# Electric lock actuator for vehicle doors

**Who and why**
- Vehicle makers need a small push-pull drive that locks and unlocks a door, tailgate or fuel flap.
- The key and the inside button move the same lever when the power is off.

**Volume and cost**
- 200,000 a year. A cheap product: several go into each vehicle.

**Targets**
- Travel: at least 14 mm, within 0.5 s at 12 V
- Push and pull: at least 30 N at 9 V
- Hand force to move it unpowered: at most 15 N, throughout its life
- Current: at most 3 A at 12 V
- Life: 100,000 cycles
- Size, plunger in, without plug: 90 mm across, 100 mm along the plunger, 40 mm high
- Mass: at most 125 g
- Withstands 100 N sideways on the link end, and a 100 N pull on the plug
- Survives a supply that sticks on

**Supply and duty**
- 9 to 14.4 V in pulses of 0.3 to 0.8 s; polarity sets the direction. Only two wires.
- The control unit joins both wires after each pulse.
- The latch's over-centre spring holds the lever at either end.

**Environment**
- Inside a damp door, −40 to +80 °C, IP54. Mounted flat, panel side down.

**Must fit**
- Two M5 bolts through the body, square to the panel. Seen from above with the plunger pointing towards you: front bolt 13.3 mm left of the plunger line, rear bolt 25 mm right of it and 43 mm further back.
- Plunger line 17 mm above the panel.
- Snap-on link for a head 8.2 mm across on a 5.4 mm stalk, 28.7 mm ahead of the front bolt.
- Sealed two-way plug, blades 1.5 × 0.8 mm at 5 mm pitch (ISO 8092), pushed on from the rear beside the body.

**Maker**
- A vehicle-parts firm with metal forming, machining, casting, plastics, rubber, plating, joining and electronics assembly, and the usual suppliers of catalogue parts.

# The design

## Two demands that pull against each other

The drive must push 30 N on a weak 9 V, yet a hand must push it backwards with 15 N. More reduction helps the first and hurts the second, because the hand then also turns the motor's drag faster. The drive's layout follows from this pair.

I take a 280-size flat motor: 27 N mm and 2.3 A stalled at 12 V, 9,000 rpm free. At 9 V it gives about 20 N mm, less some 1.5 N mm of drag.

The other load cases are:

- the end of the stroke, where the rotor's energy must go somewhere. At 14.4 V it is ½ × 5×10⁻⁷ kg m² × (1,131 rad/s)² = 0.32 J;
- 100 N sideways on the link head;
- 100 N on the plug.

## From rotation to travel

| Layout | Sized at the brief's limits | Verdict |
|---|---|---|
| Rack and one gear stage | An 8 mm rack pinion needs about 7.4:1, so a 41 mm wheel. With its axis across the body, the wheel alone exceeds 40 mm height. With its axis upright, motor and pinion take 34.5 + 8 = 42.5 mm | Needs a second stage, since a smaller rack pinion would take the whole end blow on finer teeth; loses on pieces |
| Screw, motor in line | Bearing to 46 mm, gears 8, motor 34.5, wall 1.8, plus 26.6 ahead of the front wall: 117 mm | Too long |
| Screw with one start, 3.2 mm lead | Lead angle 10°; thread and thrust friction lock it even when greased | No hand operation |
| Steep screw, motor beside it, one spur stage | Fits | Chosen |

The rack would run backwards more easily. I give that up for a single gear stage, and it costs me in the check below.

## A screw that a hand can turn

The screw has three starts, 9.6 mm lead and 5.8 mm pitch diameter. The lead angle is atan(9.6 / (π × 5.8)) = 28°. Driven directly it would give only about 8 N at 9 V, so a pinion of 11 teeth drives a wheel of 57, module 0.5, on 17 mm centres: 5.18:1. The wheel is 29.1 mm across in a chamber 30.4 mm high.

With friction of 0.1 in thread and thrust face, one newton of push takes about 2.2 N mm at the screw, and one newton by hand gives back about 0.92 N mm:

- Push at 9 V: 18.7 × 5.18 × 0.93 / 2.2 = 41 N, or about 37 N after the boot's pull and the rubbing buffers.
- Hand force: 1.5 × 5.18 / 0.93 / 0.92 = 9 N, or about 13 N with the boot and rubbing buffers. That holds for a slow hand: while the control unit joins the wires, the motor brakes, which adds about 18 N at 30 mm/s.
- Stroke: 16 / 9.6 × 5.18 = 8.6 motor turns, 0.06 s at free speed and about 0.1 s with the run-up.

The nut is keyed in the plunger's crosshead. Two pegs on the crosshead run between rails, so the nut cannot turn. Push thrust goes through the screw's end face, pull thrust through a collar on the axle. Both are 5 mm across and bear on one block in the housing.

## Stopping without switches

Limit switches would need electronics or more wires than the plug has. The motor therefore stalls against rubber. Each peg carries a buffer with 7.1 mm of rubber at either end and 3.5 mm of room before the crosshead hits anything hard. I estimate 240 N and 2.2 mm of squeeze for a free run at 14.4 V and room temperature. That is 120 N per peg, 2 mm from its root: 240 / 18 = 13 MPa nominal, with local peaks estimated at about 40 MPa.

A thermistor in the motor limits the current if the supply sticks on.

## Keeping the door's damp out

A rod seal would rub on the plunger and add to the hand force. A folded boot does not rub. Its changing volume breathes through felt and a 3 mm vent that faces down, 11 mm above the panel.

The housing is two halves in one resin, welded ultrasonically. Screws and a gasket would add pieces and leave a joint that can loosen. The price is that nobody can repair the unit. The seam lies on the plunger's axis in front and steps down 9 mm behind, so that the connector's neck is a whole round in the cover and an O-ring can seal it. Both bolt holes lie outside the sealed room.

## Pieces at 200,000 a year

| Piece | Material | Process and what it asks |
|---|---|---|
| Base, cover | PBT-GF30 | Injection moulded; 1.8 mm walls, draft, bearing block cored from outside; one slide for the cover's neck |
| Plunger | Acetal | Moulded, parted along its axis; a slide cores the tube |
| Nut | Acetal | Moulded between two straight core pins; thread segments must not overlap along the axis |
| Wheel | Acetal, which keeps its size in damp | Moulded; thin web |
| Pinion | PA6 | Moulded; small enough for swelling not to matter |
| Spindle | PA6 | Moulded on the axle; thread flanks must leave four slides |
| Axle | Steel C10C, nickel plated | Cold headed; collar made in one blow |
| Connector | PA6-GF30 | Moulded over both terminals |
| Terminals | Brass C260, tinned | Stamped flat |
| Boot | EPDM | Moulded on a core and stripped off; even 0.8 mm wall in the folds |
| Buffers, vent filter | EPDM, felt | Die-cut; plain outlines |

Motor and O-ring (11 × 1.5 mm) are bought. The motor comes with a knurled shaft and two blade sockets, so no wire is soldered.

## The drive drops into the cover

1. Press the pinion on the motor shaft, and the wheel on the axle of the moulded spindle.
2. Stretch the buffers over the pegs, slide the nut sideways into the crosshead and screw in the spindle.
3. Grease the drive, mesh the motor and lay both into the upturned cover. Six crush ribs grip the motor.
4. Push in the connector with its O-ring until it snaps. The terminals enter the motor in plain sight; test the circuit.
5. Put the filter in the base, then fit and weld the base.
6. Stretch on the boot. Test stroke, force, current and leakage.

## Check against the brief

| Target | Verdict |
|---|---|
| Travel 14 mm | Met: 16 mm |
| 0.5 s | Met: about 0.1 s |
| Pulses from 0.3 s, down to 9 V | Not shown: against a steady 30 N at 9 V the motor slows to about a sixth, and the stroke takes nearly 0.5 s. The buyer must give the latch's force along the stroke, and the new gearing must suit it |
| 30 N at 9 V | Met at room temperature while greased, about 37 N; missed dry, about 24 N, and probably at 80 °C, where the motor is weaker |
| Hand force 15 N for life | **Missed.** About 13 N with fresh grease and a slow hand, but about 31 N at 30 mm/s with the wires joined; even slowly above 15 N from friction of about 0.13, and locked from about 0.26 |
| 3 A at 12 V | Met at room temperature: 2.3 A at stall; about 3 A at −40 °C, which leaves no margin, so the motor needs a winding that draws less |
| 100,000 cycles | To be tested |
| 90 × 100 × 40 mm | Met: 79 × 90 × 34.5 mm |
| 125 g | Met: 110 g |
| 100 N on link end | To be tested: stalk 100 × 3.6 / 15 = 24 MPa, but the guide sleeve is split along the seam and is loaded hardest with the plunger out, by about 220 N at its mouth; its stress is still to be worked out |
| 100 N on plug | To be tested; at most 100 × 13 / 30 = 43 MPa at the connector's tang |
| Supply stuck on | To be tested |
| −40 to +80 °C, IP54 | To be tested |
| Bolts, link, plug | Met: 5.5 mm holes 13.3 mm left and 25 mm right, 43 mm apart lengthwise; plunger line 17 mm up; head 8.2 mm on a 5.4 mm stalk, 28.7 mm ahead; blades 1.5 × 0.8 mm at 5 mm. Seal and latch are to be checked against the buyer's plug |
| Cheap | Not costed |

The hand force depends on the grease lasting and on a slow hand: with the power off, a screw run dry could hold the door locked against the inside button and trap someone. Before release the screw must give way to a rack with two gear stages, geared for 30 N at 9 V even dry and at 80 °C, and a clutch must free the motor whenever it is idle. Whether that drive keeps to 15 N by hand, 125 g and the size allowed is still to be checked. The model still has the screw with its single gear stage, and lacks the clutch.

Weak spots still open:

- A free run at 14.4 V and 80 °C brings the pegs and the moist pinion near yield, by estimate. In deep cold the stiffer buffers may raise the blow above the 240 N that the pieces are sized for. Pegs, pinion teeth and buffers must be resized for both cases, and the cycling test must include both.
- If the control unit leaves the wires open, the buffers throw the plunger back by several millimetres. With the clutch, joined wires will not brake it either, so test that the latch still holds the lever after each pulse.
- The cover's rear bolt tube thins to about 1.1 mm beside the pinion; the new gears must leave room for the full 1.8 mm.
- In places the welding horn bears 8 to 12 mm from the seam, so every unit is leak-tested; if weld trials leak there, the lands must move closer.
- The bosses bear only about 0.6 N m of bolt torque, so the fitting drawing must call for washers and lock nuts on the door's bolts, tightened to no more than that above the torque they take to run down the thread. Whether the buyer can fit them so is still to be asked; if not, the bosses need steel sleeves, which the model lacks.

design.py (build123d, millimetres) builds the pieces and their assembly, and ends with product, the parts list, where each made piece names the folder of its shop programs. Its other words: bodies: what moves as one, the first standing still; joins: how the copies of a body hold; joints: a tree, each at 0 in the pose drawn; stops: copies that meet at the end of a range; couples: gears, screws, belts and cables; springs: their two ends; order: each copy with the way it comes from, and how far; show: about six seconds of the product at work; stands: false if it is held, hung or bolted down; mounted: what a wall, door or bench holds; part_of: the larger machine; yearly: how many are made in a year; spec: the ratings, loads, sizes and flows of such a product; lead: screwed in along its way.

FILE: design.py
"""Electric lock actuator: a motor turns a steep screw through one spur stage, and the nut pushes or pulls the plunger."""
from math import acos, atan, cos, degrees, pi, radians, sin, tan

from build123d import *


WALL, DRAFT, PLAY, SLIP, FLOAT = 1.8, 1, 0.2, 0.1, 0.3  # play and float where pieces run, slip where they only go together
SLOPE = tan(radians(DRAFT))
ALONG_X, ALONG_Y, STANDING = Rot(0, 90, 0), Rot(-90, 0, 0), (Align.CENTER, Align.CENTER, Align.MIN)

# Housing. Its origin is where the plunger's axis meets the front wall.
HALF, LEDGE, EDGE_R, LEDGE_R, CORNER_R, BIG_CORNER_R, NOOK_R, BLEND_R = 17, 12, 2.2, 1.5, 3, 5.5, 0.8, 0.4
LEFT, SIDE, STEP_X, RIGHT, SLANT_X = -18.5, -9, -7, 30.5, 15
SHOULDER_Y, CHAMBER_Y, CHAMBER_R, SLANT_Y, BACK = 34.5, 41.5, 3.5, 52.5, 60.5
COVER_STEP, BASE_STEP = 2.8, 4.5
NOTCH_W, NOTCH_IN, NOTCH_Z = 5.5, 1, 5.8
POCKET_W, POCKET_L, POCKET_Y = 11, 6.4, 41
BOSS_D, BOSS_RISE, FRONT_BOSS, REAR_BOSS = 9, 0.5, (-13.3, 5), (25, 48)
BOLT_D = 5.5  # M5 clearance, ISO 273; the bosses bear 0.6 N m under washers, so the door's bolts take lock nuts
FLANGE, FRONT_FLANGE_X, FRONT_FLANGE_Y, RIGHT_FLANGE_Y, REAR_FLANGE_X, CUFF_RELIEF = 2.8, (-20, 24), 11.5, (7.7, 19), (-19, 12), 25
GUSSET_T, GUSSET, BOSS_GUSSET = 1, (2.5, 3.4), (7.5, 5.5)
GUSSETS = [(x, 0, -90) for x in (18.3, 23.3)] + [(RIGHT, y, 0) for y in (8.4, 13.3, 18.2)] + [(SIDE, y, 180) for y in (29.5, 35.5)]
BACK_RIBS, BACK_RIB_T, BACK_RIB_Z = (-1.9, 1.2, 5.3, 8.4), 1.6, 14
NECK_Y, NECK_D, NECK_X, RING_D, RING_X = 38, 17, 39, 20, 33
DROP, RAMP = 9, (20, 27)  # the seam steps down to pass under the neck
NECK_BORE, WINDOW, KEYWAY, KEYWAY_X = 13.4, (10.2, 7.2), (4.2, 11.6), 34.2
NOSE_R, NOSE_L, NOSE_BORE, LIP_R, LIP_L, SLEEVE_R, SLEEVE_Y = 9.6, 5.8, 11.8, 10.5, 1.4, 7.7, -12
POCKET_Z, RIB, SADDLE_Y, REAR_BEARING_Y = 3.4, 1.3, 18, 56.3
TONGUE, TONGUE_H, MELT, TRAP, HORN_LAND = 0.85, 1.8, 0.3, 0.4, 2  # ultrasonic shear joint
LEAD_IN, CRUSH_R, CRUSH = 0.5, 0.4, 0.1  # a crush rib yields by CRUSH
VENT_Y, VENT_D, FILTER_SEAT, FILTER_D, FILTER_T = 4.3, 3, 4, 4.6, 3  # the boot breathes through felt
CEILING, FILTER_Z, CRUSH_BACK = HALF - WALL + 0.3, WALL - NOTCH_Z, CRUSH_R - CRUSH
BLOCK_Y = (POCKET_Y - POCKET_L / 2 - WALL, POCKET_Y + POCKET_L / 2 + WALL)
REAR = [(RIGHT, SLANT_Y, BIG_CORNER_R), (SLANT_X, BACK, BIG_CORNER_R), (LEFT, BACK, CHAMBER_R), (LEFT, CHAMBER_Y, CHAMBER_R)]
HOOD = (STEP_X, -SIDE, COVER_STEP, BACK / 3, CORNER_R, CORNER_R)  # over the end of the plunger's run
RIM = [(SIDE, 0, CORNER_R), (RIGHT, 0, BIG_CORNER_R), *REAR, (SIDE, CHAMBER_Y, NOOK_R)]

# Drive
MOTOR_D, MOTOR_FLATS, MOTOR_L, MOTOR_Y = 24.2, 18.3, 30.5, 10.5  # 280-size flat can
CAN_BOSS_D, CAP_BOSS_D, MOTOR_BOSS_L, SHAFT_D, KNURL_D, KNURL_RIDGES = 6.2, 10, 2, 2, 2.15, 10
MODULE, PINION_TEETH, WHEEL_TEETH, SHIFT, DEDENDUM, BACKLASH = 0.5, 11, 57, 0.4, 1.35, 0.1  # deep roots leave room for heat and damp
GEAR_Y, WHEEL_W, WHEEL_WEB, WHEEL_RIM_R, HUB_R, WHEEL_BORE, PINION_W, PINION_BORE = 50.7, 8, 1.8, 12, 3.8, 2.95, 8, 1.95
LEAD, STARTS, FLANK, CREST_R, PITCH_R, ROOT_R = 9.6, 3, 36, 3.4, 2.9, 2.3  # lead angle 28 degrees: a hand drives it backwards
SCREW_Y, AXLE_D, AXLE_L, AXLE_GAP, THRUST_D, THRUST_L = 5.5, 3, 55, 0.5, 5, 1
NUT_W, NUT_H, NUT_L, NUT_Y, NUT_ARC = 11, 9, 5, 27, 90
MOTOR_X = MODULE * (PINION_TEETH + WHEEL_TEETH) / 2
AXLE_Y = BACK - WALL - AXLE_GAP - AXLE_L
JOURNAL_Y = (BLOCK_Y[0] - SLIP, BLOCK_Y[1] + SLIP)
HUB_Y = (JOURNAL_Y[1] + THRUST_L, GEAR_Y + WHEEL_W / 2)
NUT_PHASE = 360 * (NUT_Y - SCREW_Y) / LEAD - NUT_ARC / 2 + 180 / STARTS

# Plunger, drawn retracted
COLLAR_R, COLLAR_Y, STALK_R, INDEX_T, INDEX_H = 8, -19.9, 2.7, 1, 1
BALL_R, BALL_Y, BELT_L, TIP_R, TIP_Y = 4.1, -22.9, 1.5, 3.8, -26.6
BALL_CORE_D = 2.2  # the head is cored from inside, against sink
STROKE, TUBE_BORE, CROSSHEAD_W, CROSSHEAD_L, CROSSHEAD_H = 16, 8, 12, 11, 11.6
PEG_W, PEG_L, PEG_ROOT_R = 7.5, 3.8, 1
BUFFER_W, BUFFER_T, BUFFER_R, BUFFER_GRIP = 11.5, 4, 0.8, 0.4
DISC_R, DISC_Y = 9.6, (-18.6, -17.5)  # it lies in the boot's front cuff
TUBE_R, BUFFER_L, PEG_Z = NOSE_BORE / 2 - PLAY, 2 * (BLOCK_Y[0] - NUT_Y), HALF - WALL - FLOAT
RAIL_X, RAIL_Z = (PEG_W + RIB) / 2 + PLAY, LEDGE - WALL

# Boot
BOOT_Y, CUFF_R, FRONT_CUFF_R, BEAD_R, BEAD_H = (-19.6, -2.4), 11.5, 12.4, 10.3, 0.6
FOLDS, FOLD_R, FOLD_Y, FOLD_PITCH = 3, 14.4, -8.6, 3.2
TAB_W, TAB_L, TABS = 2.5, 3.5, [(-4.4, 15), (-18.7, 14)]
BOOT_T, CUFF_GRIP = 0.8, 0.5
VALLEY_R = DISC_R - CUFF_GRIP  # valleys and rear cuff stretch by less than half to leave the core

# Connector. Its origin is the middle of the neck's end face.
PLUG_X, SHROUD_D, SHROUD_Y, BARREL_D, BARREL_Y = 8.5, 16, (13.5, 24), 13, 1
PLATE_D, PLATE_T, ELBOW_X, ELBOW_Y, ELBOW_H, ELBOW_SLOT = 16.6, 1.3, 14.5, -6.7, 9.2, 6
LATCH_Y, LATCH_L, LATCH_H, LATCH_T, FOOT_Y, FOOT_T = 8.7, 2, 3.3, 3, 7.3, 4
BRIDGE_H, CORE_HOLE_D, CORE_HOLE = 11.6, 3, (3, 6.3)
SEAL_BORE, PLUG_BORE, KEY_T, KEY_H = 13.4, 10, 1.4, 1.5  # for a sealed two-way plug with one coding groove
ORING_D, ORING_CORD, ORING_X, GROOVE_W = 11, 1.5, -2.6, 2  # squeezed by a fifth
STEM_L, STEM_POCKET, WEB, ARM_T, BARB, BARB_L, BARB_RAMP = 4.5, (5, 2), 3.6, 0.85, 0.55, 1.6, (0.75, 0.25)
BLADE_W, BLADE_T, BLADE_PITCH, BLADE_L, BLADE_TIP = 1.5, 0.8, 5, 11, 0.9  # tabs 1.5 x 0.8, ISO 8092
LEG_W, SOCKET_DEPTH, BEVEL_L, BEVEL = 2, 3, 0.9, 0.2
LEG_X, BARB_ROOM = MOTOR_X + MOTOR_FLATS / 2 - SOCKET_DEPTH - NECK_X, 2 * (BARB_L + 2 * FLOAT + PLAY)
TERMINALS = [Pos(0, 0, way * BLADE_PITCH / 2) for way in (1, -1)]


def polar(r, angle):
    return r * cos(radians(angle)), r * sin(radians(angle))


def pad(x, y, width, length, root, tip, taper=DRAFT / 2):
    """A drafted post, width by length at its root."""
    foot = Plane((x, y, root), (1, 0, 0), (0, 0, tip - root))
    with BuildPart(foot) as post:
        Box(width, length, abs(tip - root), align=STANDING)
        draft(post.faces().filter_by(Axis.Z, reverse=True), foot, taper)
    return post.part


def outline(corners, inset=0):
    """A face on (x, y, radius) corners."""
    with BuildSketch() as face:
        with BuildLine():
            FilletPolyline([c[:2] for c in corners], radius=[c[2] for c in corners], close=True)
        make_face()
        if inset:
            offset(amount=-inset)
    return face.sketch


def oblong(left, right, front, back, left_r=EDGE_R, right_r=EDGE_R):
    return [(left, front, left_r), (right, front, right_r), (right, back, right_r), (left, back, left_r)]


def tier(corners, top, edge_r, inset=0):
    """A drafted block from the low seam up to top, with a rounded upper edge."""
    with BuildPart() as block:
        with BuildSketch(Plane.XY.offset(-DROP)):
            add(outline(corners, inset))
        extrude(amount=DROP + top - inset)
        draft(block.faces().sort_by(Axis.Z)[1:-1], Plane.XY, DRAFT)
        fillet(block.edges().group_by(Axis.Z)[-1], edge_r)
    return block.part


def under_seam(rise=0, far=120):
    """All that lies below the stepped seam, lifted by rise."""
    with BuildPart() as under:
        with BuildSketch(Plane.YZ):
            Polygon((-far, -far), (far, -far), (far, -DROP), (RAMP[1], -DROP), (RAMP[0], 0), (-far, 0), align=None)
            if rise:
                offset(amount=rise, kind=Kind.INTERSECTION)
        extrude(amount=far, both=True)
    return under.part


def along_seam(plan, low, high):
    """A layer of this plan that follows the seam."""
    with BuildPart() as layer:
        extrude(plan, HALF, both=True)
        add(under_seam(high), mode=Mode.INTERSECT)
        add(under_seam(low), mode=Mode.SUBTRACT)
    return layer.part


def crown(step):
    return [(STEP_X, step, CORNER_R), (RIGHT, step, CORNER_R), *REAR, (STEP_X, CHAMBER_Y, NOOK_R)]


def nose(section):
    """Half a round about the plunger's axis, from (radius, y) corners; its end has draft."""
    with BuildPart() as half:
        with BuildSketch():
            Polygon((0, section[0][1]), *section, (0, section[-1][1]), align=None)
        revolve(axis=-Axis.Y, revolution_arc=180)
        draft(half.faces().sort_by(Axis.Y)[0], Plane.XY, DRAFT)
    return half.part


def pocket():
    return pad(0, POCKET_Y, POCKET_W, POCKET_L, HALF, POCKET_Z, DRAFT)


def bolt_corner(r):
    """The rear boss with the corner behind it."""
    with BuildSketch() as plan:
        with Locations(REAR_BOSS):
            Circle(r)
            for turn in (0, degrees(atan((RIGHT - SLANT_X) / (BACK - SLANT_Y)))):
                Rectangle(BOSS_D, 2 * r, turn, (Align.MIN, Align.CENTER))
    return plan.sketch


def room(step, wall=WALL):
    # The inside of a housing half, back upward
    with BuildPart() as body:
        add(tier(crown(step), HALF, 0.5, wall))
        add(tier(oblong(*HOOD), HALF, 0.5, wall))
        add(tier(RIM, LEDGE, 0.5, wall))
        add(pad(MOTOR_X, 0, NOTCH_W + 2 * wall, 2 * (step + NOTCH_IN + wall + HALF * SLOPE), HALF, NOTCH_Z - wall), mode=Mode.SUBTRACT)
    return body.part


def shell(step, boss_top, boss_r, bulges=()):
    """What both halves share, back upward."""
    left, right, notch_y, lap = MOTOR_X - NOTCH_W / 2, MOTOR_X + NOTCH_W / 2, step + NOTCH_IN, CORNER_R + 1
    with BuildPart() as half:
        # Crown with its notch
        add(tier(crown(step), HALF, EDGE_R))
        add(pad(MOTOR_X, notch_y, NOTCH_W, 2 * lap, HALF + 1, 0), mode=Mode.SUBTRACT)
        fillet(half.edges(Select.NEW).filter_by(lambda edge: edge.length > LEDGE).sort_by(Axis.Y)[:2], BLEND_R)
        add(tier(oblong(left - lap, right + lap, notch_y, BACK / 3, CORNER_R, CORNER_R), HALF, EDGE_R))
        # Ledges on both sides of the notch, its floor, and the shoulder
        add(tier(oblong(SIDE, left, 0, GEAR_Y, left_r=CORNER_R), LEDGE, LEDGE_R))
        add(tier(oblong(right, RIGHT, 0, BACK / 3, right_r=BIG_CORNER_R), LEDGE, LEDGE_R))
        add(tier(oblong(left - lap, right + lap, 0, BACK / 3, 1, 1), NOTCH_Z, 0.3))
        add(tier(oblong(SIDE, 0, SHOULDER_Y, SLANT_Y), HALF, LEDGE_R))
        for bulge in bulges:  # only the base has any
            add(bulge)
        # The pocket cores out the spindle's bearing block
        add(pocket(), mode=Mode.SUBTRACT)
        fillet(half.faces().sort_by(Axis.Z)[-1].inner_wires().edges().sort_by(Axis.X)[1:], LEDGE_R)
        # Bosses, the web to the front one, and the cored nose with a lip for the boot and a sleeve that guides the plunger
        with Locations(FRONT_BOSS, REAR_BOSS):
            Cone(BOSS_D / 2 + boss_top * SLOPE, BOSS_D / 2, boss_top, align=STANDING)
        add(pad(SIDE, FRONT_BOSS[1], WALL, 2 * WALL, 0, LEDGE - WALL))
        add(nose([(NOSE_R, WALL), (NOSE_R, LIP_L - NOSE_L), (LIP_R, LIP_L - NOSE_L), (LIP_R, 0.6 - NOSE_L), (NOSE_R, -NOSE_L)]))
        add(nose([(SLEEVE_R, 0), (SLEEVE_R, SLEEVE_Y)]))
        add([room(step), nose([(-SIDE - WALL, 0), (-SIDE - WALL, WALL - NOSE_L)])], mode=Mode.SUBTRACT)
        with BuildSketch(Plane.XY.offset(CEILING)):  # the rear boss fills its corner inside
            add(bolt_corner(boss_r))
            add(outline(RIM, WALL / 2), mode=Mode.INTERSECT)
        extrude(amount=-CEILING - DROP, taper=DRAFT / 2)
    return half.part


def flanges():
    """Lands for the welder's horn and nest."""
    (left, right), round_boss = FRONT_FLANGE_X, FRONT_FLANGE_Y - FRONT_BOSS[1]
    with BuildSketch() as plan:
        add(outline([(left, -FLANGE, 0.3), (right, -FLANGE, 0.3), (right, FRONT_FLANGE_Y, 0.3), (left, FRONT_FLANGE_Y, round_boss)]))
        add(outline(oblong(0, RIGHT + FLANGE, *RIGHT_FLANGE_Y, 0.3, 0.3)))
        add(outline(oblong(SIDE - FLANGE, 0, 0, SLANT_Y)))
        add(outline(oblong(*REAR_FLANGE_X, SLANT_Y, BACK + FLANGE, 1, 1)))
        add(outline(RIM, WALL - 0.3), mode=Mode.SUBTRACT)
        Rectangle(2 * NOSE_R - WALL, 3 * FLANGE, mode=Mode.SUBTRACT)
        with Locations((0, BOOT_Y[1])):
            Rectangle(CUFF_RELIEF, FLANGE, align=(Align.CENTER, Align.MAX), mode=Mode.SUBTRACT)
    return plan.sketch


def sealed(inset, reach):
    # The plan of the sealed room, which reaches into the nose and leaves the rear bolt outside
    with BuildSketch() as plan:
        add(outline(RIM, inset))
        Rectangle(-2 * (SIDE + inset), 2 * reach)
        add(bolt_corner(BOLT_D / 2 + SLIP + inset), mode=Mode.SUBTRACT)
    return plan.sketch


def weld_ring(outer, inner, height, lead=0):
    # A ring on the seam, between two insets of the sealed room
    with BuildPart() as ring:
        add(along_seam(sealed(outer, NOSE_L - outer), 0, height))
        if lead:
            top = ring.faces().filter_by(lambda face: face.normal_at().Z > 0.5).edges()
            chamfer([edge for edge in top if top.count(edge) == 1], lead)
        extrude(sealed(inner, NOSE_L), HALF, both=True, mode=Mode.SUBTRACT)
    return ring.part


def rebate():
    # The cover's side of the weld: a lead-in, then the shoulder that the base's tongue melts, with a trap for the flash above it
    return [weld_ring(WALL - TONGUE - SLIP / 2, WALL + TRAP, LEAD_IN), weld_ring(WALL - TONGUE + MELT, WALL + TRAP, TONGUE_H + TRAP)]


def ribs():
    # Guide rails, motor saddles and both bearing blocks, back upward; all stop short of the other half's
    left, right, front, back = MOTOR_X - MOTOR_FLATS / 2 - RIB, RIGHT - RIB, COVER_STEP + RIB, BACK - RIB
    with BuildPart() as inside:
        for x in (-RAIL_X, RAIL_X):
            add(pad(x, (front + POCKET_Y) / 2, RIB, POCKET_Y - front, CEILING, RAIL_Z))
        for y in (MOTOR_Y - RIB / 2 - SLIP, SADDLE_Y, MOTOR_Y + MOTOR_L + RIB / 2 + SLIP):
            add(pad((left + right) / 2, y, right - left, RIB, CEILING, SLIP))
        add(pad(-WALL / 4, POCKET_Y, POCKET_W + 2.5 * WALL, POCKET_L + 2 * WALL, CEILING, SLIP))
        add(pocket(), mode=Mode.SUBTRACT)
        add(pad(0, (REAR_BEARING_Y + back) / 2, AXLE_D + 2 * WALL, back - REAR_BEARING_Y, CEILING, SLIP))
    return inside.part


def bores():
    # Bolt holes
    depth = DROP + HALF + BOSS_RISE
    with BuildPart() as cut:
        with Locations((*FRONT_BOSS, -DROP), (*REAR_BOSS, -DROP)):
            Cone((BOLT_D + depth * SLOPE) / 2, BOLT_D / 2, depth, align=STANDING)
        with Locations(Pos(0, NUT_Y) * ALONG_Y):
            Cylinder((AXLE_D + PLAY) / 2, BACK - WALL - NUT_Y, align=STANDING)
        with Locations(Pos(MOTOR_X, MOTOR_Y) * ALONG_Y):
            add(motor_can(SLIP))
        with Locations(Pos(0, SLEEVE_Y) * ALONG_Y):
            Cylinder(NOSE_BORE / 2, 2 * WALL - SLEEVE_Y, align=STANDING)
    return cut.part


def gusset(reach, height):
    """A three-cornered rib on the flange, reaching along +x."""
    with BuildPart() as rib:
        add(pad((reach - GUSSET_T) / 2, 0, reach + GUSSET_T, GUSSET_T, 0, height))
        split(bisect_by=Plane((0, 0, height), z_dir=(height - 0.4, 0, reach)), keep=Keep.BOTTOM)
    return rib.part


def crush_rib(length):
    # It runs along z from a pointed end, which its mate meets first
    with BuildPart() as rib:
        Cylinder(CRUSH_R, length, align=STANDING)
        chamfer(rib.edges().sort_by(Axis.Z)[0], CRUSH_R - SLIP / 2, RIB, reference=rib.faces().sort_by(Axis.Z)[0])
    return rib.part


def make_cover():
    with BuildPart() as cover:
        add(shell(COVER_STEP, HALF + BOSS_RISE, BOLT_D / 2 + RIB + PLAY))
        with BuildSketch(Plane.XY.shift_origin((0, NECK_Y, 0))) as neck:
            Polygon((RIGHT - 1, 0), (NECK_X, 0), (NECK_X, NECK_D / 2), (RING_X, NECK_D / 2 + 0.1), (RING_X, RING_D / 2),
                    (RIGHT - 1, RING_D / 2 + 0.1), align=None)
            fillet(neck.vertices().filter_by(lambda v: v.X > RIGHT and v.Y > 0), 0.6)
        revolve(axis=Axis((0, NECK_Y, 0), (1, 0, 0)))
        add(under_seam(), mode=Mode.SUBTRACT)
        add(along_seam(flanges(), 0, WALL))
        # Blends at the roots of the long ledge, notch, gear chamber, flanges and bosses; the short ledge's is left sharp
        bosses = [(x, y - BOSS_D / 2, z) for (x, y), z in ((FRONT_BOSS, WALL), (REAR_BOSS, HALF))]
        for root in ((0, COVER_STEP, LEDGE), (MOTOR_X, COVER_STEP + NOTCH_IN, NOTCH_Z), (SIDE, CHAMBER_Y, NOTCH_Z), (MOTOR_X, 0, WALL),
                     (RIGHT, FRONT_FLANGE_Y, WALL), *bosses):
            fillet(cover.edges().sort_by_distance(root)[0], BLEND_R)
        # Gussets on the flanges, and the ribs on the back
        with Locations([Location((x, y, WALL if y < RAMP[0] else WALL - DROP), turn) for x, y, turn in GUSSETS]):
            add(gusset(*GUSSET))
        with Locations(Location((FRONT_BOSS[0] - (BOSS_D - GUSSET_T / 2) / 2, FRONT_BOSS[1], WALL), -90)):
            add(gusset(*BOSS_GUSSET))
        for x in BACK_RIBS:
            add(pad(x, BACK + (GUSSET[0] - GUSSET_T) / 2, BACK_RIB_T, GUSSET[0] + GUSSET_T, WALL - DROP, BACK_RIB_Z))
        add(ribs())
        add([bores(), *rebate()], mode=Mode.SUBTRACT)
        # Crush ribs grip the motor's flats and ends, and a post keeps the vent's filter in its seat
        for y, grid in ((SADDLE_Y, (MOTOR_FLATS + 2 * CRUSH_BACK, 0, 2, 1)),
                        (MOTOR_Y + MOTOR_L / 2, (CAP_BOSS_D + 2 * RIB, MOTOR_L + 2 * CRUSH_BACK, 2, 2))):
            with Locations((MOTOR_X, y, LEAD_IN)), GridLocations(*grid):
                add(crush_rib(CEILING - LEAD_IN))
        add(pad(MOTOR_X, VENT_Y, FILTER_SEAT - 1, RIB, NOTCH_Z - RIB, FILTER_Z + FILTER_T + PLAY))
        # Seal bore, a window for the connector's barbs, and a long keyway that lines its tang up before the terminals reach the motor
        with Locations(Pos(NECK_X, NECK_Y) * ALONG_X):
            CounterSinkHole(NECK_BORE / 2, NECK_BORE / 2 + 0.4, NECK_X - RIGHT, 60)
        with Locations(Plane((KEYWAY_X, NECK_Y, 0), (0, 1, 0), (-1, 0, 0))):
            Box(KEYWAY[0] + 2 * RIB, NECK_BORE + PLAY, KEYWAY_X - RIGHT, align=STANDING)
            for opening in (WINDOW, KEYWAY):
                Box(*opening, KEYWAY_X - RIGHT + WALL + BARB_ROOM / 2, align=STANDING, mode=Mode.SUBTRACT)
    return cover.part

def make_base():
    # The horn's land runs on under the neck and along the slant, and the gear chamber meets the cover flush
    land = (outline(RIM, -HORN_LAND) - outline(RIM, 1)) & outline(oblong(0, NECK_X, RIGHT_FLANGE_Y[0] + 1, BACK + FLANGE, 0.5, 0.5))
    flush = 2 * DROP * SLOPE
    bulges = [tier(oblong(*HOOD), HALF, EDGE_R), tier(oblong(LEFT, 0, CHAMBER_Y, BACK, CHAMBER_R, CHAMBER_R), HALF - flush, EDGE_R, -flush)]
    with BuildPart() as base:
        add(shell(BASE_STEP, HALF, BOLT_D / 2 + WALL + PLAY, bulges).mirror(Plane.XY))
        add(under_seam(), mode=Mode.INTERSECT)
        add(ribs().mirror(Plane.XY))
        # The ribs back the weld's tongue, and above it they clear the cover's wall and the connector's barbs
        for inset, rise in ((WALL - SLIP, 0), (WALL + PLAY, TONGUE_H)):
            add(along_seam(outline(RIM) - outline(RIM, inset), rise, HALF), mode=Mode.SUBTRACT)
        add(pad(SIDE, POCKET_Y, 2 * (WALL + PLAY + SLIP), 2 * POCKET_L, 0, TONGUE_H - DROP), mode=Mode.SUBTRACT)
        add(pad(RIGHT - WALL, NECK_Y, BARB_ROOM, RING_D, 0, -DROP), mode=Mode.SUBTRACT)
        add(along_seam(flanges() + land, -WALL, 0))
        add(weld_ring(WALL - TONGUE, WALL, TONGUE_H, MELT))
        add(bores().mirror(Plane.XY), mode=Mode.SUBTRACT)
        # The vent opens downward into the notch, under the filter's seat
        add(pad(MOTOR_X, VENT_Y, FILTER_SEAT + 2, FILTER_SEAT + 2, RIB - NOTCH_Z, FILTER_Z + FILTER_T))
        with Locations((MOTOR_X, VENT_Y, FILTER_Z + FILTER_T)):
            CounterBoreHole(VENT_D / 2, FILTER_SEAT / 2, FILTER_T, NOTCH_Z)
    return base.part


def make_filter():
    with BuildPart() as disc:
        Cylinder(FILTER_D / 2, FILTER_T, align=STANDING)
    return disc.part


def motor_can(grow=0):
    with BuildPart() as can:
        with BuildSketch():
            Circle(MOTOR_D / 2 + grow)
            Rectangle(MOTOR_FLATS + 2 * grow, MOTOR_D + 1, mode=Mode.INTERSECT)
        extrude(amount=MOTOR_L)
        Cylinder(CAN_BOSS_D / 2, 2 * MOTOR_BOSS_L)
        with Locations((0, 0, MOTOR_L)):
            Cylinder(CAP_BOSS_D / 2, 2 * MOTOR_BOSS_L)
    return can.part


def make_motor():
    with BuildPart() as motor:
        add(motor_can())
        Cylinder(SHAFT_D / 2 + 0.02, MOTOR_L + MOTOR_BOSS_L, align=STANDING, mode=Mode.SUBTRACT)
        with Locations((MOTOR_FLATS / 2, 0, NECK_Y - MOTOR_Y)), GridLocations(0, BLADE_PITCH, 1, 2):
            Box(2 * SOCKET_DEPTH + 1, BLADE_T - 0.04, LEG_W + 0.6, mode=Mode.SUBTRACT)  # sprung sockets, drawn as tight slots
        chamfer(motor.faces().sort_by(Axis.X)[-1].inner_wires().edges(), FLOAT)
    return motor.part


def make_motor_shaft():
    plain, bite = GEAR_Y - PINION_W / 2 - MOTOR_Y, (KNURL_D - SHAFT_D) / 2
    with BuildPart() as shaft:
        Cylinder(SHAFT_D / 2, plain, align=STANDING)
        with BuildSketch(Plane.XY.offset(plain)):  # straight knurl
            Polygon([polar(SHAFT_D / 2 + bite * (-1) ** k, 180 * k / KNURL_RIDGES) for k in range(2 * KNURL_RIDGES)], align=None)
        extrude(amount=PINION_W)
    return shaft.part


def lobed(count, flank, root):
    """A ring of teeth, one on +x; a flank is an arc through three (radius, angle) points."""
    with BuildSketch() as ring:
        with BuildLine():
            for k in range(count):
                rise, fall, following = ([polar(r, 360 * n / count + way * a) for r, a in flank] for n, way in ((k, -1), (k, 1), (k + 1, -1)))
                ThreePointArc(rise)
                ThreePointArc(rise[-1], polar(flank[-1][0], 360 * k / count), fall[-1])
                ThreePointArc(fall[::-1])
                ThreePointArc(fall[0], polar(root, 360 * (k + 0.5) / count), following[0])
        make_face()
    return ring.face()


def gear(teeth, shift, backlash=0):
    # A spur outline of 20 degrees with round roots; each flank is an arc through three points of the involute
    pitch, pressure = MODULE * teeth / 2, radians(20)
    base, root, tip = pitch * cos(pressure), pitch - (DEDENDUM - shift) * MODULE, pitch + (1 + shift) * MODULE
    half = (MODULE * (pi / 2 + 2 * shift * tan(pressure)) - backlash) / (2 * pitch) + tan(pressure) - pressure
    low = max(base, root + 0.45 * MODULE)
    return lobed(teeth, [(r, degrees(half - tan(acos(base / r)) + acos(base / r))) for r in (low, (low + tip) / 2, tip)], root)


def make_pinion():
    with BuildPart() as pinion:
        with BuildSketch(Plane.XY.offset(-PINION_W / 2)):
            add(gear(PINION_TEETH, SHIFT))
        extrude(amount=PINION_W)
        with Locations(Plane.XY.offset(-PINION_W / 2).reverse()):
            CounterSinkHole(PINION_BORE / 2, SHAFT_D / 2 + PLAY, PINION_W, 60)
    return pinion.part


def ridge(r):
    """Half the width of the screw's thread along the axis, at radius r."""
    return LEAD / STARTS / 4 + (PITCH_R - r) * tan(radians(FLANK))


def make_spindle():
    """The screw with its thrust face, moulded on the axle; z is the housing's y."""
    length = JOURNAL_Y[0] - THRUST_L - SCREW_Y
    thread = lobed(STARTS, [(r, 360 * ridge(r) / LEAD) for r in (ROOT_R, PITCH_R, CREST_R)], ROOT_R)
    with BuildPart() as spindle:
        with Locations((0, 0, SCREW_Y)):
            add(Solid.extrude_linear_with_rotation(thread, (0, 0, 0), (0, 0, length), 360 * length / LEAD))
        with Locations((0, 0, SCREW_Y + length)):
            Cylinder(THRUST_D / 2, THRUST_L, align=STANDING)
        Hole(AXLE_D / 2, BACK)
    return spindle.part


def make_wheel():
    """Pressed on the axle up to its collar; z is the housing's y."""
    with BuildPart() as wheel:
        with BuildSketch(Plane.XY.offset(GEAR_Y - WHEEL_W / 2)):
            add(gear(WHEEL_TEETH, -SHIFT, BACKLASH))
        extrude(amount=WHEEL_W)
        with Locations((0, 0, GEAR_Y - WHEEL_W / 2), (0, 0, GEAR_Y + WHEEL_W / 2)):
            Cylinder(WHEEL_RIM_R, WHEEL_W - WHEEL_WEB, mode=Mode.SUBTRACT)
        with Locations((0, 0, HUB_Y[0])):
            Cylinder(HUB_R, HUB_Y[1] - HUB_Y[0], align=STANDING)
        with Locations(Plane.XY.offset(HUB_Y[0]).reverse()):
            CounterSinkHole(WHEEL_BORE / 2, AXLE_D / 2 + FLOAT, WHEEL_W, 60)
    return wheel.part


def axle_profile():
    """(radius, the housing's y): chamfered ends, and a thrust collar behind the bearing block."""
    r, collar, end = AXLE_D / 2, THRUST_D / 2, AXLE_Y + AXLE_L
    return [(0, AXLE_Y), (r - FLOAT, AXLE_Y), (r, AXLE_Y + FLOAT), (r, JOURNAL_Y[1]), (collar, JOURNAL_Y[1]), (collar, HUB_Y[0]), (r, HUB_Y[0]),
            (r, end - FLOAT), (r - FLOAT, end), (0, end)]


def make_axle():
    # A cross knurl lies under the screw and a straight one under the wheel; drawn plain
    with BuildPart() as axle:
        with BuildSketch(Plane.XZ):
            Polygon(axle_profile(), align=None)
        revolve()
    return axle.part


def make_nut():
    """Each start is a quarter turn, so that two straight core pins form the thread."""
    bore, rise = CREST_R + PLAY, LEAD * NUT_ARC / 360
    widths = [(r, LEAD / STARTS / 2 - ridge(r) - PLAY) for r in (ROOT_R + PLAY, bore + SLIP)]
    with BuildPart() as start:
        with BuildLine():
            Helix(LEAD, rise, PITCH_R)
        with BuildSketch(Plane.XZ):
            Polygon([(r, -w) for r, w in widths] + widths[::-1], align=None)
        sweep(is_frenet=True)
    with BuildPart() as nut:
        with BuildSketch():
            RectangleRounded(NUT_W, NUT_H, 2)
            Circle(bore, mode=Mode.SUBTRACT)
        extrude(amount=NUT_L / 2, both=True)
        fillet([edge for face in nut.faces().filter_by(Axis.Z) for edge in face.outer_wire().edges()], BLEND_R)  # to clear the seat's round corners
        with Locations((0, 0, -rise / 2)), PolarLocations(0, STARTS, NUT_PHASE):
            add(start.part)
    return nut.part


def tube_bore():
    with BuildPart() as bore:
        for d, floor, mouth in ((TUBE_BORE, DISC_Y[1], NUT_Y + CROSSHEAD_L / 2), (BALL_CORE_D, BALL_Y - BELT_L, DISC_Y[1])):
            with Locations(Pos(Y=floor) * ALONG_Y):
                Cone((d - (mouth - floor) * SLOPE) / 2, d / 2, mouth - floor, align=STANDING)
    return bore.part


def make_plunger():
    """Parted on x = 0: the nut's seat opens to both sides, and a slide cores the tube."""
    with BuildPart() as plunger:
        # Tube, disc, collar, stalk and ball head
        with BuildSketch() as head:
            with BuildLine():
                side = Polyline((0, TIP_Y), (0, NUT_Y), (TUBE_R, NUT_Y), (TUBE_R, DISC_Y[1] + 0.1), (DISC_R, DISC_Y[1]), (DISC_R, DISC_Y[0]),
                                (COLLAR_R, DISC_Y[0]), (COLLAR_R, COLLAR_Y), (STALK_R, COLLAR_Y - 0.2), (STALK_R, BALL_Y + 0.7),
                                (BALL_R, BALL_Y), (BALL_R, BALL_Y - BELT_L), (TIP_R, TIP_Y + 0.9))
                SagittaArc(side @ 1, side @ 0, 0.22)
            make_face()
            fillet(head.vertices().filter_by(lambda v: v.X > 0 and v.Y < DISC_Y[0]), 0.4)
        revolve(axis=Axis.Y)
        with Locations((0, COLLAR_Y)):  # index rib
            Box(COLLAR_R - 0.3, 2 * INDEX_H, INDEX_T, align=(Align.MAX, Align.CENTER, Align.CENTER))
        # Crosshead; its two pegs carry the buffers and run between the rails
        across = Plane.YZ.shift_origin((0, NUT_Y, 0))
        with BuildSketch(across):
            RectangleRounded(CROSSHEAD_L, CROSSHEAD_H, BUFFER_R)
        extrude(amount=CROSSHEAD_W / 2, both=True, taper=DRAFT)
        with BuildSketch(Plane.XY.shift_origin((0, NUT_Y, 0))):
            RectangleRounded(PEG_W, PEG_L, BUFFER_R)
        extrude(amount=PEG_Z, both=True)
        fillet(plunger.edges(Select.NEW), PEG_ROOT_R)
        chamfer(plunger.edges().filter_by(lambda edge: abs(edge.center().Z) > PEG_Z - SLIP), LEAD_IN)
        # The nut's seat and the bore for the screw
        with BuildSketch(across):
            RectangleRounded(NUT_L + FLOAT, NUT_H + PLAY, BLEND_R)
        extrude(amount=CROSSHEAD_W, both=True, taper=-DRAFT / 2, mode=Mode.SUBTRACT)
        add(tube_bore(), mode=Mode.SUBTRACT)
    return plunger.part


def make_buffer():
    with BuildPart() as buffer:
        with BuildSketch():
            RectangleRounded(BUFFER_W, BUFFER_L, BUFFER_R)
            RectangleRounded(PEG_W - BUFFER_GRIP, PEG_L - BUFFER_GRIP, BUFFER_R, mode=Mode.SUBTRACT)
        extrude(amount=BUFFER_T)
    return buffer.part


def make_boot():
    """Each fold is two half rounds, as wide as its pitch allows."""
    bend = FOLD_PITCH / 4
    valley, crest = VALLEY_R + BOOT_T / 2 + bend, FOLD_R - BOOT_T / 2 - bend
    bends = [(Vector(crest if k % 2 else valley, FOLD_Y + 2 * bend * (1 - k)), 1 if k % 2 else -1) for k in range(2 * FOLDS + 1)]
    outer, inner = ([[centre + polar(way * bend + skin, way * a) for a in (90, 0, -90)] for centre, way in bends] for skin in (BOOT_T / 2, -BOOT_T / 2))
    with BuildPart() as boot:
        with BuildSketch():
            with BuildLine():
                for skin in (outer, inner[1:-1]):
                    for arc in skin:
                        ThreePointArc(arc)
                    for arc, following in zip(skin, skin[1:]):
                        Line(arc[-1], following[0])
                # Rear cuff, stretched on the nose behind its lip; front cuff with its bead, stretched on the collar before the disc
                lip, seat, collar = (r - CUFF_GRIP for r in (LIP_R, NOSE_R, COLLAR_R))
                rear, front = inner[1][0], inner[-2][-1]
                FilletPolyline(rear, (VALLEY_R, rear.Y), (VALLEY_R, -NOSE_L), (lip, -NOSE_L), (lip, LIP_L - NOSE_L), (seat, LIP_L - NOSE_L),
                               (seat, BOOT_Y[1]), (CUFF_R, BOOT_Y[1]), (CUFF_R, outer[0][0].Y), outer[0][0],
                               radius=[bend + BOOT_T / 2, 0.4, 0.3, 0.1, 0.2, 0.6, 0.6, 0.6])
                FilletPolyline(front, (VALLEY_R, front.Y), (VALLEY_R, DISC_Y[0]), (collar, DISC_Y[0]), (collar, BOOT_Y[0]), (BEAD_R - BEAD_H, BOOT_Y[0]),
                               (BEAD_R, BOOT_Y[0] + BEAD_H), (FRONT_CUFF_R, BOOT_Y[0] + BEAD_H), (FRONT_CUFF_R, outer[-1][-1].Y), outer[-1][-1],
                               radius=[bend + BOOT_T / 2, 0.1, 0.2, 0.4, 1.2, 0.6, 1.1, 0.8])
            make_face()
        revolve(axis=Axis.Y)
        for y, reach in TABS:  # to pull the cuffs on
            with BuildSketch(Plane.YZ):
                add(outline(oblong(y - TAB_L / 2, y + TAB_L / 2, CUFF_R - 0.7, reach, 0.3, 0.3)))
                mirror(about=Plane.XZ)
            extrude(amount=TAB_W / 2, both=True)
    return boot.part


def terminal_outline():
    """One leg plugs into the motor, the other is the plug's blade."""
    leg, blade, point = LEG_W / 2, BLADE_W / 2, BLADE_TIP / 2
    corners = [(LEG_X, -point), (LEG_X + BEVEL_L, -leg), (PLUG_X + blade, -leg), (PLUG_X + blade, BLADE_L - BLADE_W), (PLUG_X + point, BLADE_L),
               (PLUG_X - point, BLADE_L), (PLUG_X - blade, BLADE_L - BLADE_W), (PLUG_X - blade, leg), (LEG_X + BEVEL_L, leg), (LEG_X, point)]
    return [(x, y, BLADE_T / 2) for x, y in corners]


def make_terminal():
    with BuildPart() as terminal:
        extrude(outline(terminal_outline()), BLADE_T / 2, both=True)
        for tip, lean in (((LEG_X, 0), (-BEVEL, 0)), ((PLUG_X, BLADE_L), (0, BEVEL))):  # both tips are coined to a bevel
            for way in (1, -1):
                split(bisect_by=Plane((*tip, way * (BLADE_T / 2 - BEVEL)), z_dir=(*lean, way * BEVEL_L)), keep=Keep.BOTTOM)
    return terminal.part


def connector_body():
    catch, arm_y, arm_h = RIGHT - WALL - FLOAT - NECK_X, WINDOW[0] / 2 - SLIP, WINDOW[1] - 2 * SLIP
    end, tang = catch - BARB_L, [side - 2 * SLIP for side in KEYWAY]
    with BuildPart() as body:
        # Stem with its seal groove, and the plate that bears on the neck
        with Locations(ALONG_X):
            Cylinder(PLATE_D / 2, PLATE_T, align=STANDING)
        with Locations(Pos(-STEM_L) * ALONG_X):
            Cylinder(NECK_BORE / 2 - SLIP, STEM_L, align=STANDING)
        with Locations(Pos(ORING_X) * ALONG_X):
            Cylinder(NECK_BORE / 2, GROOVE_W, mode=Mode.SUBTRACT)
            Cylinder(ORING_D / 2, GROOVE_W)
        # Elbow: two fins on a web that carries the terminals
        extrude(outline(oblong(PLATE_T / 2, ELBOW_X, ELBOW_Y, WEB / 2, 0.2, 0.7)), ELBOW_H / 2, both=True, taper=DRAFT)
        with BuildSketch(Plane.XZ.offset(-ELBOW_Y)):
            with Locations((PLATE_T, 0)):
                Rectangle(ELBOW_X, ELBOW_SLOT, align=(Align.MIN, Align.CENTER))
        extrude(amount=ELBOW_Y + WEB / 2, taper=DRAFT, mode=Mode.SUBTRACT)
        for way in (1, -1):
            add(pad(PLUG_X / 2, (BARREL_Y + LATCH_Y) / 2, PLUG_X, LATCH_Y - BARREL_Y, 0, way * BRIDGE_H / 2))
        # Barrel and shroud, and on its foot the ramped lug for the plug's latch
        with BuildSketch(Plane.XY.shift_origin((PLUG_X, 0, 0))) as barrel:
            Polygon((0, BARREL_Y), (BARREL_D / 2, BARREL_Y), (BARREL_D / 2, SHROUD_Y[0]), (SHROUD_D / 2, SHROUD_Y[0]),
                    (SHROUD_D / 2, SHROUD_Y[1]), (0, SHROUD_Y[1]), align=None)
            fillet(barrel.vertices().filter_by(lambda v: v.X > 0), 0.4)
        revolve(axis=Axis((PLUG_X, 0, 0), (0, 1, 0)))
        side = PLUG_X + SHROUD_D / 2
        extrude(outline(oblong(PLUG_X, side - 0.3, FOOT_Y, SHROUD_Y[0] + 1, 0.4, 0.4)), FOOT_T / 2, both=True)
        lug = [(side - 1, LATCH_Y, 0.2), (side + LATCH_H, LATCH_Y, 0.4), (side + LATCH_H, LATCH_Y + LATCH_L, 1), (side - 1, SHROUD_Y[0] + 0.8, 0.2)]
        extrude(outline(lug), LATCH_T / 2, both=True)
        with Locations([(*CORE_HOLE, way * BRIDGE_H / 2) for way in (1, -1)]):
            Cylinder(CORE_HOLE_D / 2, CORE_HOLE_D, mode=Mode.SUBTRACT)
        # A tang leads the way, takes the plug's force and sits tight on six crush ribs
        with Locations(Plane((-STEM_L, 0, 0), (0, 1, 0), (-1, 0, 0))):
            add(pad(0, 0, *tang, 0, -STEM_L - end))
        chamfer(body.faces().sort_by(Axis.X)[0].edges(), LEAD_IN)
        for grid in ((KEYWAY[0] - 2 * CRUSH_BACK, (WINDOW[1] + KEYWAY[1]) / 2, 2, 2), (0, KEYWAY[1] - 2 * CRUSH_BACK, 1, 2)):
            with Locations(Plane.YZ.offset(catch)), GridLocations(*grid):
                add(crush_rib(-STEM_L - catch))
        # Snap arms, whose barbs spring out well behind the wall while a ramp takes up the end play, and pockets in the stem
        with BuildSketch():
            Polygon((-STEM_L, arm_y - ARM_T), (-STEM_L, arm_y), (catch + BARB_RAMP[0], arm_y), (catch, arm_y + BARB_RAMP[1]), (catch, arm_y + BARB),
                    (catch - 0.3, arm_y + BARB), (end, arm_y - SLIP), (end, arm_y - ARM_T), align=None)
            mirror(about=Plane.XZ)
        extrude(amount=arm_h / 2, both=True)
        with BuildSketch(Plane.YZ.offset(-STEM_L)):
            with GridLocations(WEB / 2 + arm_y - ARM_T, 0, 2, 1):
                SlotOverall(*STEM_POCKET, rotation=90)
        extrude(amount=STEM_L - 0.5, taper=DRAFT, mode=Mode.SUBTRACT)
        # The seal's bore with its lead-in; in the plug's bore a coding rib, which the plug meets before the blades
        step, floor = SHROUD_Y[0] + WALL, BARREL_Y + PLATE_T
        for d, y in ((SEAL_BORE, step), (PLUG_BORE, floor)):
            with BuildSketch(Plane.XZ.offset(-SHROUD_Y[1])):
                with Locations((PLUG_X, 0)):
                    Circle(d / 2)
            extrude(amount=SHROUD_Y[1] - y, taper=DRAFT / 2, mode=Mode.SUBTRACT)
        fillet(body.faces().sort_by(Axis.Y)[-1].inner_wires().edges(), LEAD_IN)
        with Locations(Pos(PLUG_X) * ALONG_Y):
            add(pad((PLUG_BORE - KEY_H) / 2 + SLIP, 0, KEY_H + 2 * SLIP, KEY_T, floor, step))
    return body.part


def make_connector():
    with BuildPart() as connector:
        add(connector_body())
        with Locations(TERMINALS):
            add(make_terminal(), mode=Mode.SUBTRACT)
    return connector.part


def make_o_ring():
    with BuildPart() as ring:
        Torus((ORING_D + ORING_CORD) / 2, ORING_CORD / 2)
    return ring.part

if __name__ == "__main__":
    buffer, terminal = make_buffer(), make_terminal()
    assembly = Compound(children=[
        Pos(0, 0, HALF) * make_base(),  # Base-1
        Pos(0, 0, HALF) * make_cover(),  # Cover-1
        Pos(MOTOR_X, VENT_Y, HALF + FILTER_Z) * make_filter(),  # Vent filter-1
        Pos(MOTOR_X, MOTOR_Y, HALF) * ALONG_Y * make_motor(),  # Motor-1
        Pos(MOTOR_X, MOTOR_Y, HALF) * ALONG_Y * make_motor_shaft(),  # Motor shaft-1
        Pos(MOTOR_X, GEAR_Y, HALF) * ALONG_Y * make_pinion(),  # Pinion-1
        Pos(0, 0, HALF) * ALONG_Y * make_spindle(),  # Spindle-1
        Pos(0, 0, HALF) * ALONG_Y * make_axle(),  # Axle-1
        Pos(0, 0, HALF) * ALONG_Y * make_wheel(),  # Wheel-1
        Pos(0, NUT_Y, HALF) * ALONG_Y * make_nut(),  # Nut-1
        Pos(0, 0, HALF) * make_plunger(),  # Plunger-1
        *[Pos(0, NUT_Y, HALF + z) * buffer for z in (-CROSSHEAD_H / 2 - BUFFER_T, CROSSHEAD_H / 2)],  # Buffer
        Pos(0, 0, HALF) * make_boot(),  # Boot-1
        Pos(NECK_X, NECK_Y, HALF) * make_connector(),  # Connector-1
        *[Pos(NECK_X, NECK_Y, HALF) * place * terminal for place in TERMINALS],  # Terminal
        Pos(NECK_X + ORING_X, NECK_Y, HALF) * ALONG_X * make_o_ring(),  # O-ring-1
    ])

MOTOR = "DC motor size 280, 12 V 6 W, 9000 rpm, stall 27 N mm 2.3 A, with thermistor, two blade sockets and a knurled shaft at the cap end"
SCREW_TURN = 360 * STROKE / LEAD
MOTOR_TURN = SCREW_TURN * WHEEL_TEETH / PINION_TEETH
product = {
    "name": "Electric lock actuator",
    "yearly": 200000,
    "pieces": {  # teeth, thread, journals and rails also get silicone grease
        "Base": {"folder": "base", "material": "PBT-GF30", "finish": "#d9d8cb plastic"},
        "Cover": {"folder": "cover", "material": "PBT-GF30", "finish": "#222326 plastic"},
        "Vent filter": {"folder": "filter", "material": "felt", "finish": "white felt"},  # water-repellent polyester felt
        "Buffer": {"folder": "buffer", "material": "rubber EPDM", "finish": "black rubber"},  # 70 Shore A; it stays rubbery at -40 C
        "Motor": {"bought": MOTOR, "finish": "zinc steel", "material": "steel", "grams": 42},  # its end cap is plastic and insulates the sockets
        "Motor shaft": {"bought": MOTOR, "finish": "steel", "material": "steel", "grams": 1},
        "Pinion": {"folder": "pinion", "material": "PA6", "finish": "#e2dfc6 plastic"},
        "Spindle": {"folder": "spindle", "material": "PA6", "finish": "#e2dfc6 plastic"},
        "Axle": {"folder": "axle", "material": "cold-heading steel C10C", "finish": "nickel"},
        "Wheel": {"folder": "wheel", "material": "acetal (POM)", "finish": "white plastic"},  # it keeps its size in a damp door
        "Nut": {"folder": "nut", "material": "acetal (POM)", "finish": "white plastic"},
        "Plunger": {"folder": "plunger", "material": "acetal (POM)", "finish": "white plastic"},
        "Boot": {"folder": "boot", "material": "rubber EPDM", "finish": "black rubber"},  # 40 Shore A
        "Connector": {"folder": "connector", "material": "PA6-GF30", "finish": "#e2dfc6 plastic"},
        "Terminal": {"folder": "terminal", "material": "brass C260", "finish": "tin"},
        "O-ring": {"bought": f"ORING {ORING_D}x{ORING_CORD}"},
    },
    "bodies": {"housing": ["Base-1"], "rotor": ["Motor shaft-1", "Pinion-1"], "spindle": ["Spindle-1", "Axle-1", "Wheel-1"],
               "plunger": ["Plunger-1", "Nut-1", "Buffer-1", "Buffer-2"]},
    "joins": [
        ["Cover-1", "Base-1", "weld"],  # ultrasonic: the cover lies in the nest, the horn bears on the base, and the overlap at the tongue melts
        ["Motor-1", "Cover-1", "press"],  # between crush ribs
        ["Wheel-1", "Axle-1", "press"],  # on a straight knurl
        ["Pinion-1", "Motor shaft-1", "press"],  # the knurl bites into the bore
        ["Spindle-1", "Axle-1", "overmould"],
        ["Connector-1", "Terminal-1", "overmould"],
        ["Connector-1", "Terminal-2", "overmould"],
        ["Connector-1", "Cover-1", "snap"],  # the tang's crush ribs leave it no play
        ["Buffer-1", "Plunger-1", "press"],  # each is stretched over its peg, and the rails keep it there
        ["Buffer-2", "Plunger-1", "press"],
        ["Vent filter-1", "Base-1", "press"],  # the cover's post keeps it in
    ],
    "joints": [
        {"name": "motor", "type": "hinge", "on": "housing", "moves": "rotor", "at": [MOTOR_X, NECK_Y, HALF], "axis": [0, -1, 0], "range": [0, MOTOR_TURN]},
        {"name": "screw", "type": "hinge", "on": "housing", "moves": "spindle", "at": [0, POCKET_Y, HALF], "axis": [0, 1, 0], "range": [0, SCREW_TURN]},
        # The range ends where the buffers touch; of 3.5 mm of room they use 0.7 at stall, and 2.2 in stopping a free run at 14.4 V
        {"name": "stroke", "type": "slide", "on": "housing", "moves": "plunger", "at": [0, NUT_Y, HALF], "axis": [0, -1, 0], "range": [0, STROKE]},
    ],
    "couples": [
        {"follows": "screw", "drive": "motor", "ratio": PINION_TEETH / WHEEL_TEETH, "between": ["Wheel-1", "Pinion-1"]},
        {"follows": "stroke", "drive": "screw", "ratio": LEAD / 360, "starts": STARTS, "between": ["Nut-1", "Spindle-1"]},
    ],
    "stops": [{"joint": "stroke", "at": end, "between": pair} for end in (0, STROKE) for pair in (["Buffer-1", "Base-1"], ["Buffer-2", "Cover-1"])],
    # The boot is held by its cuffs and pulls about 2 N when unfolded, which the door latch's over-centre spring holds
    "springs": [{"copy": "Boot-1", "from": ["housing", [0, BOOT_Y[1], HALF]], "to": ["plunger", [0, BOOT_Y[0], HALF]]}],
    "order": [  # spindle and connector are moulded round their inserts, not pushed on
        {"put": ["Cover-1"]},  # it lies on its back in the nest
        {"group": "drive", "steps": [
            {"put": ["Plunger-1"]},
            {"put": ["Buffer-1"], "from": [0, 0, -1], "travel": 10},
            {"put": ["Buffer-2"], "from": [0, 0, 1], "travel": 10},
            {"put": ["Nut-1"], "from": [-1, 0, 0], "travel": 20},
            {"group": "spindle", "steps": [
                {"put": ["Axle-1"]},
                {"put": ["Spindle-1"], "from": [0, -1, 0], "travel": 40},
                {"put": ["Wheel-1"], "from": [0, 1, 0], "travel": 15}]},
            {"put": ["@spindle"], "from": [0, 1, 0], "travel": 30, "lead": LEAD, "at": [0, NUT_Y, HALF]},
            {"group": "motor", "steps": [{"put": ["Motor-1", "Motor shaft-1"]}, {"put": ["Pinion-1"], "from": [0, 1, 0], "travel": 10}]},
            {"put": ["@motor"], "from": [1, 0, 0], "travel": 10}]},  # only a gripper keeps it in mesh until both lie in the cover
        {"put": ["@drive"], "from": [0, 0, -1], "travel": 30},
        {"group": "connector", "steps": [
            {"put": ["Terminal-1", "Terminal-2"]},
            {"put": ["Connector-1"], "from": [1, 0, 0], "travel": 30},
            {"put": ["O-ring-1"], "from": [-1, 0, 0], "travel": 20}]},
        {"put": ["@connector"], "from": [1, 0, 0], "travel": 20},  # the case is still open: the blades are seen to enter, and the circuit is tested
        {"group": "base", "steps": [{"put": ["Base-1"]}, {"put": ["Vent filter-1"], "from": [0, 0, 1], "travel": 10}]},
        {"put": ["@base"], "from": [0, 0, -1], "travel": 30},
        {"put": ["Boot-1"], "from": [0, -1, 0], "travel": 30},
    ],
    "show": [{"move": {"motor": turn}, "seconds": 1.5} for turn in (MOTOR_TURN, 0, MOTOR_TURN, 0)],
    "stands": False, "mounted": ["Base-1"], "part_of": "door lock",  # two bolts of the door pass through both halves
    "spec": {"volts": 12, "watts": 28, "ip": 54, "size": [79, 90, 34.5], "grams": 110,  # it draws this only at stall, in pulses of 0.5 s
             "work": [{"drive": "motor", "by": "motor", "rated": 20, "out": "stroke", "travel": STROKE, "newtons": 31}],  # the motor's torque on a weak 9 V
             "loads": [{"joint": "stroke", "newtons": 240},  # a free run into the buffers at 14.4 V
                       {"on": "Plunger-1", "newtons": 100, "way": [1, 0, 0], "at": [0, BALL_Y, HALF]},  # a thumb on the ball
                       {"on": "Connector-1", "newtons": 100, "way": [0, 1, 0], "at": [NECK_X + PLUG_X, NECK_Y + SHROUD_Y[0], HALF]}]},  # a pull on the plug
}
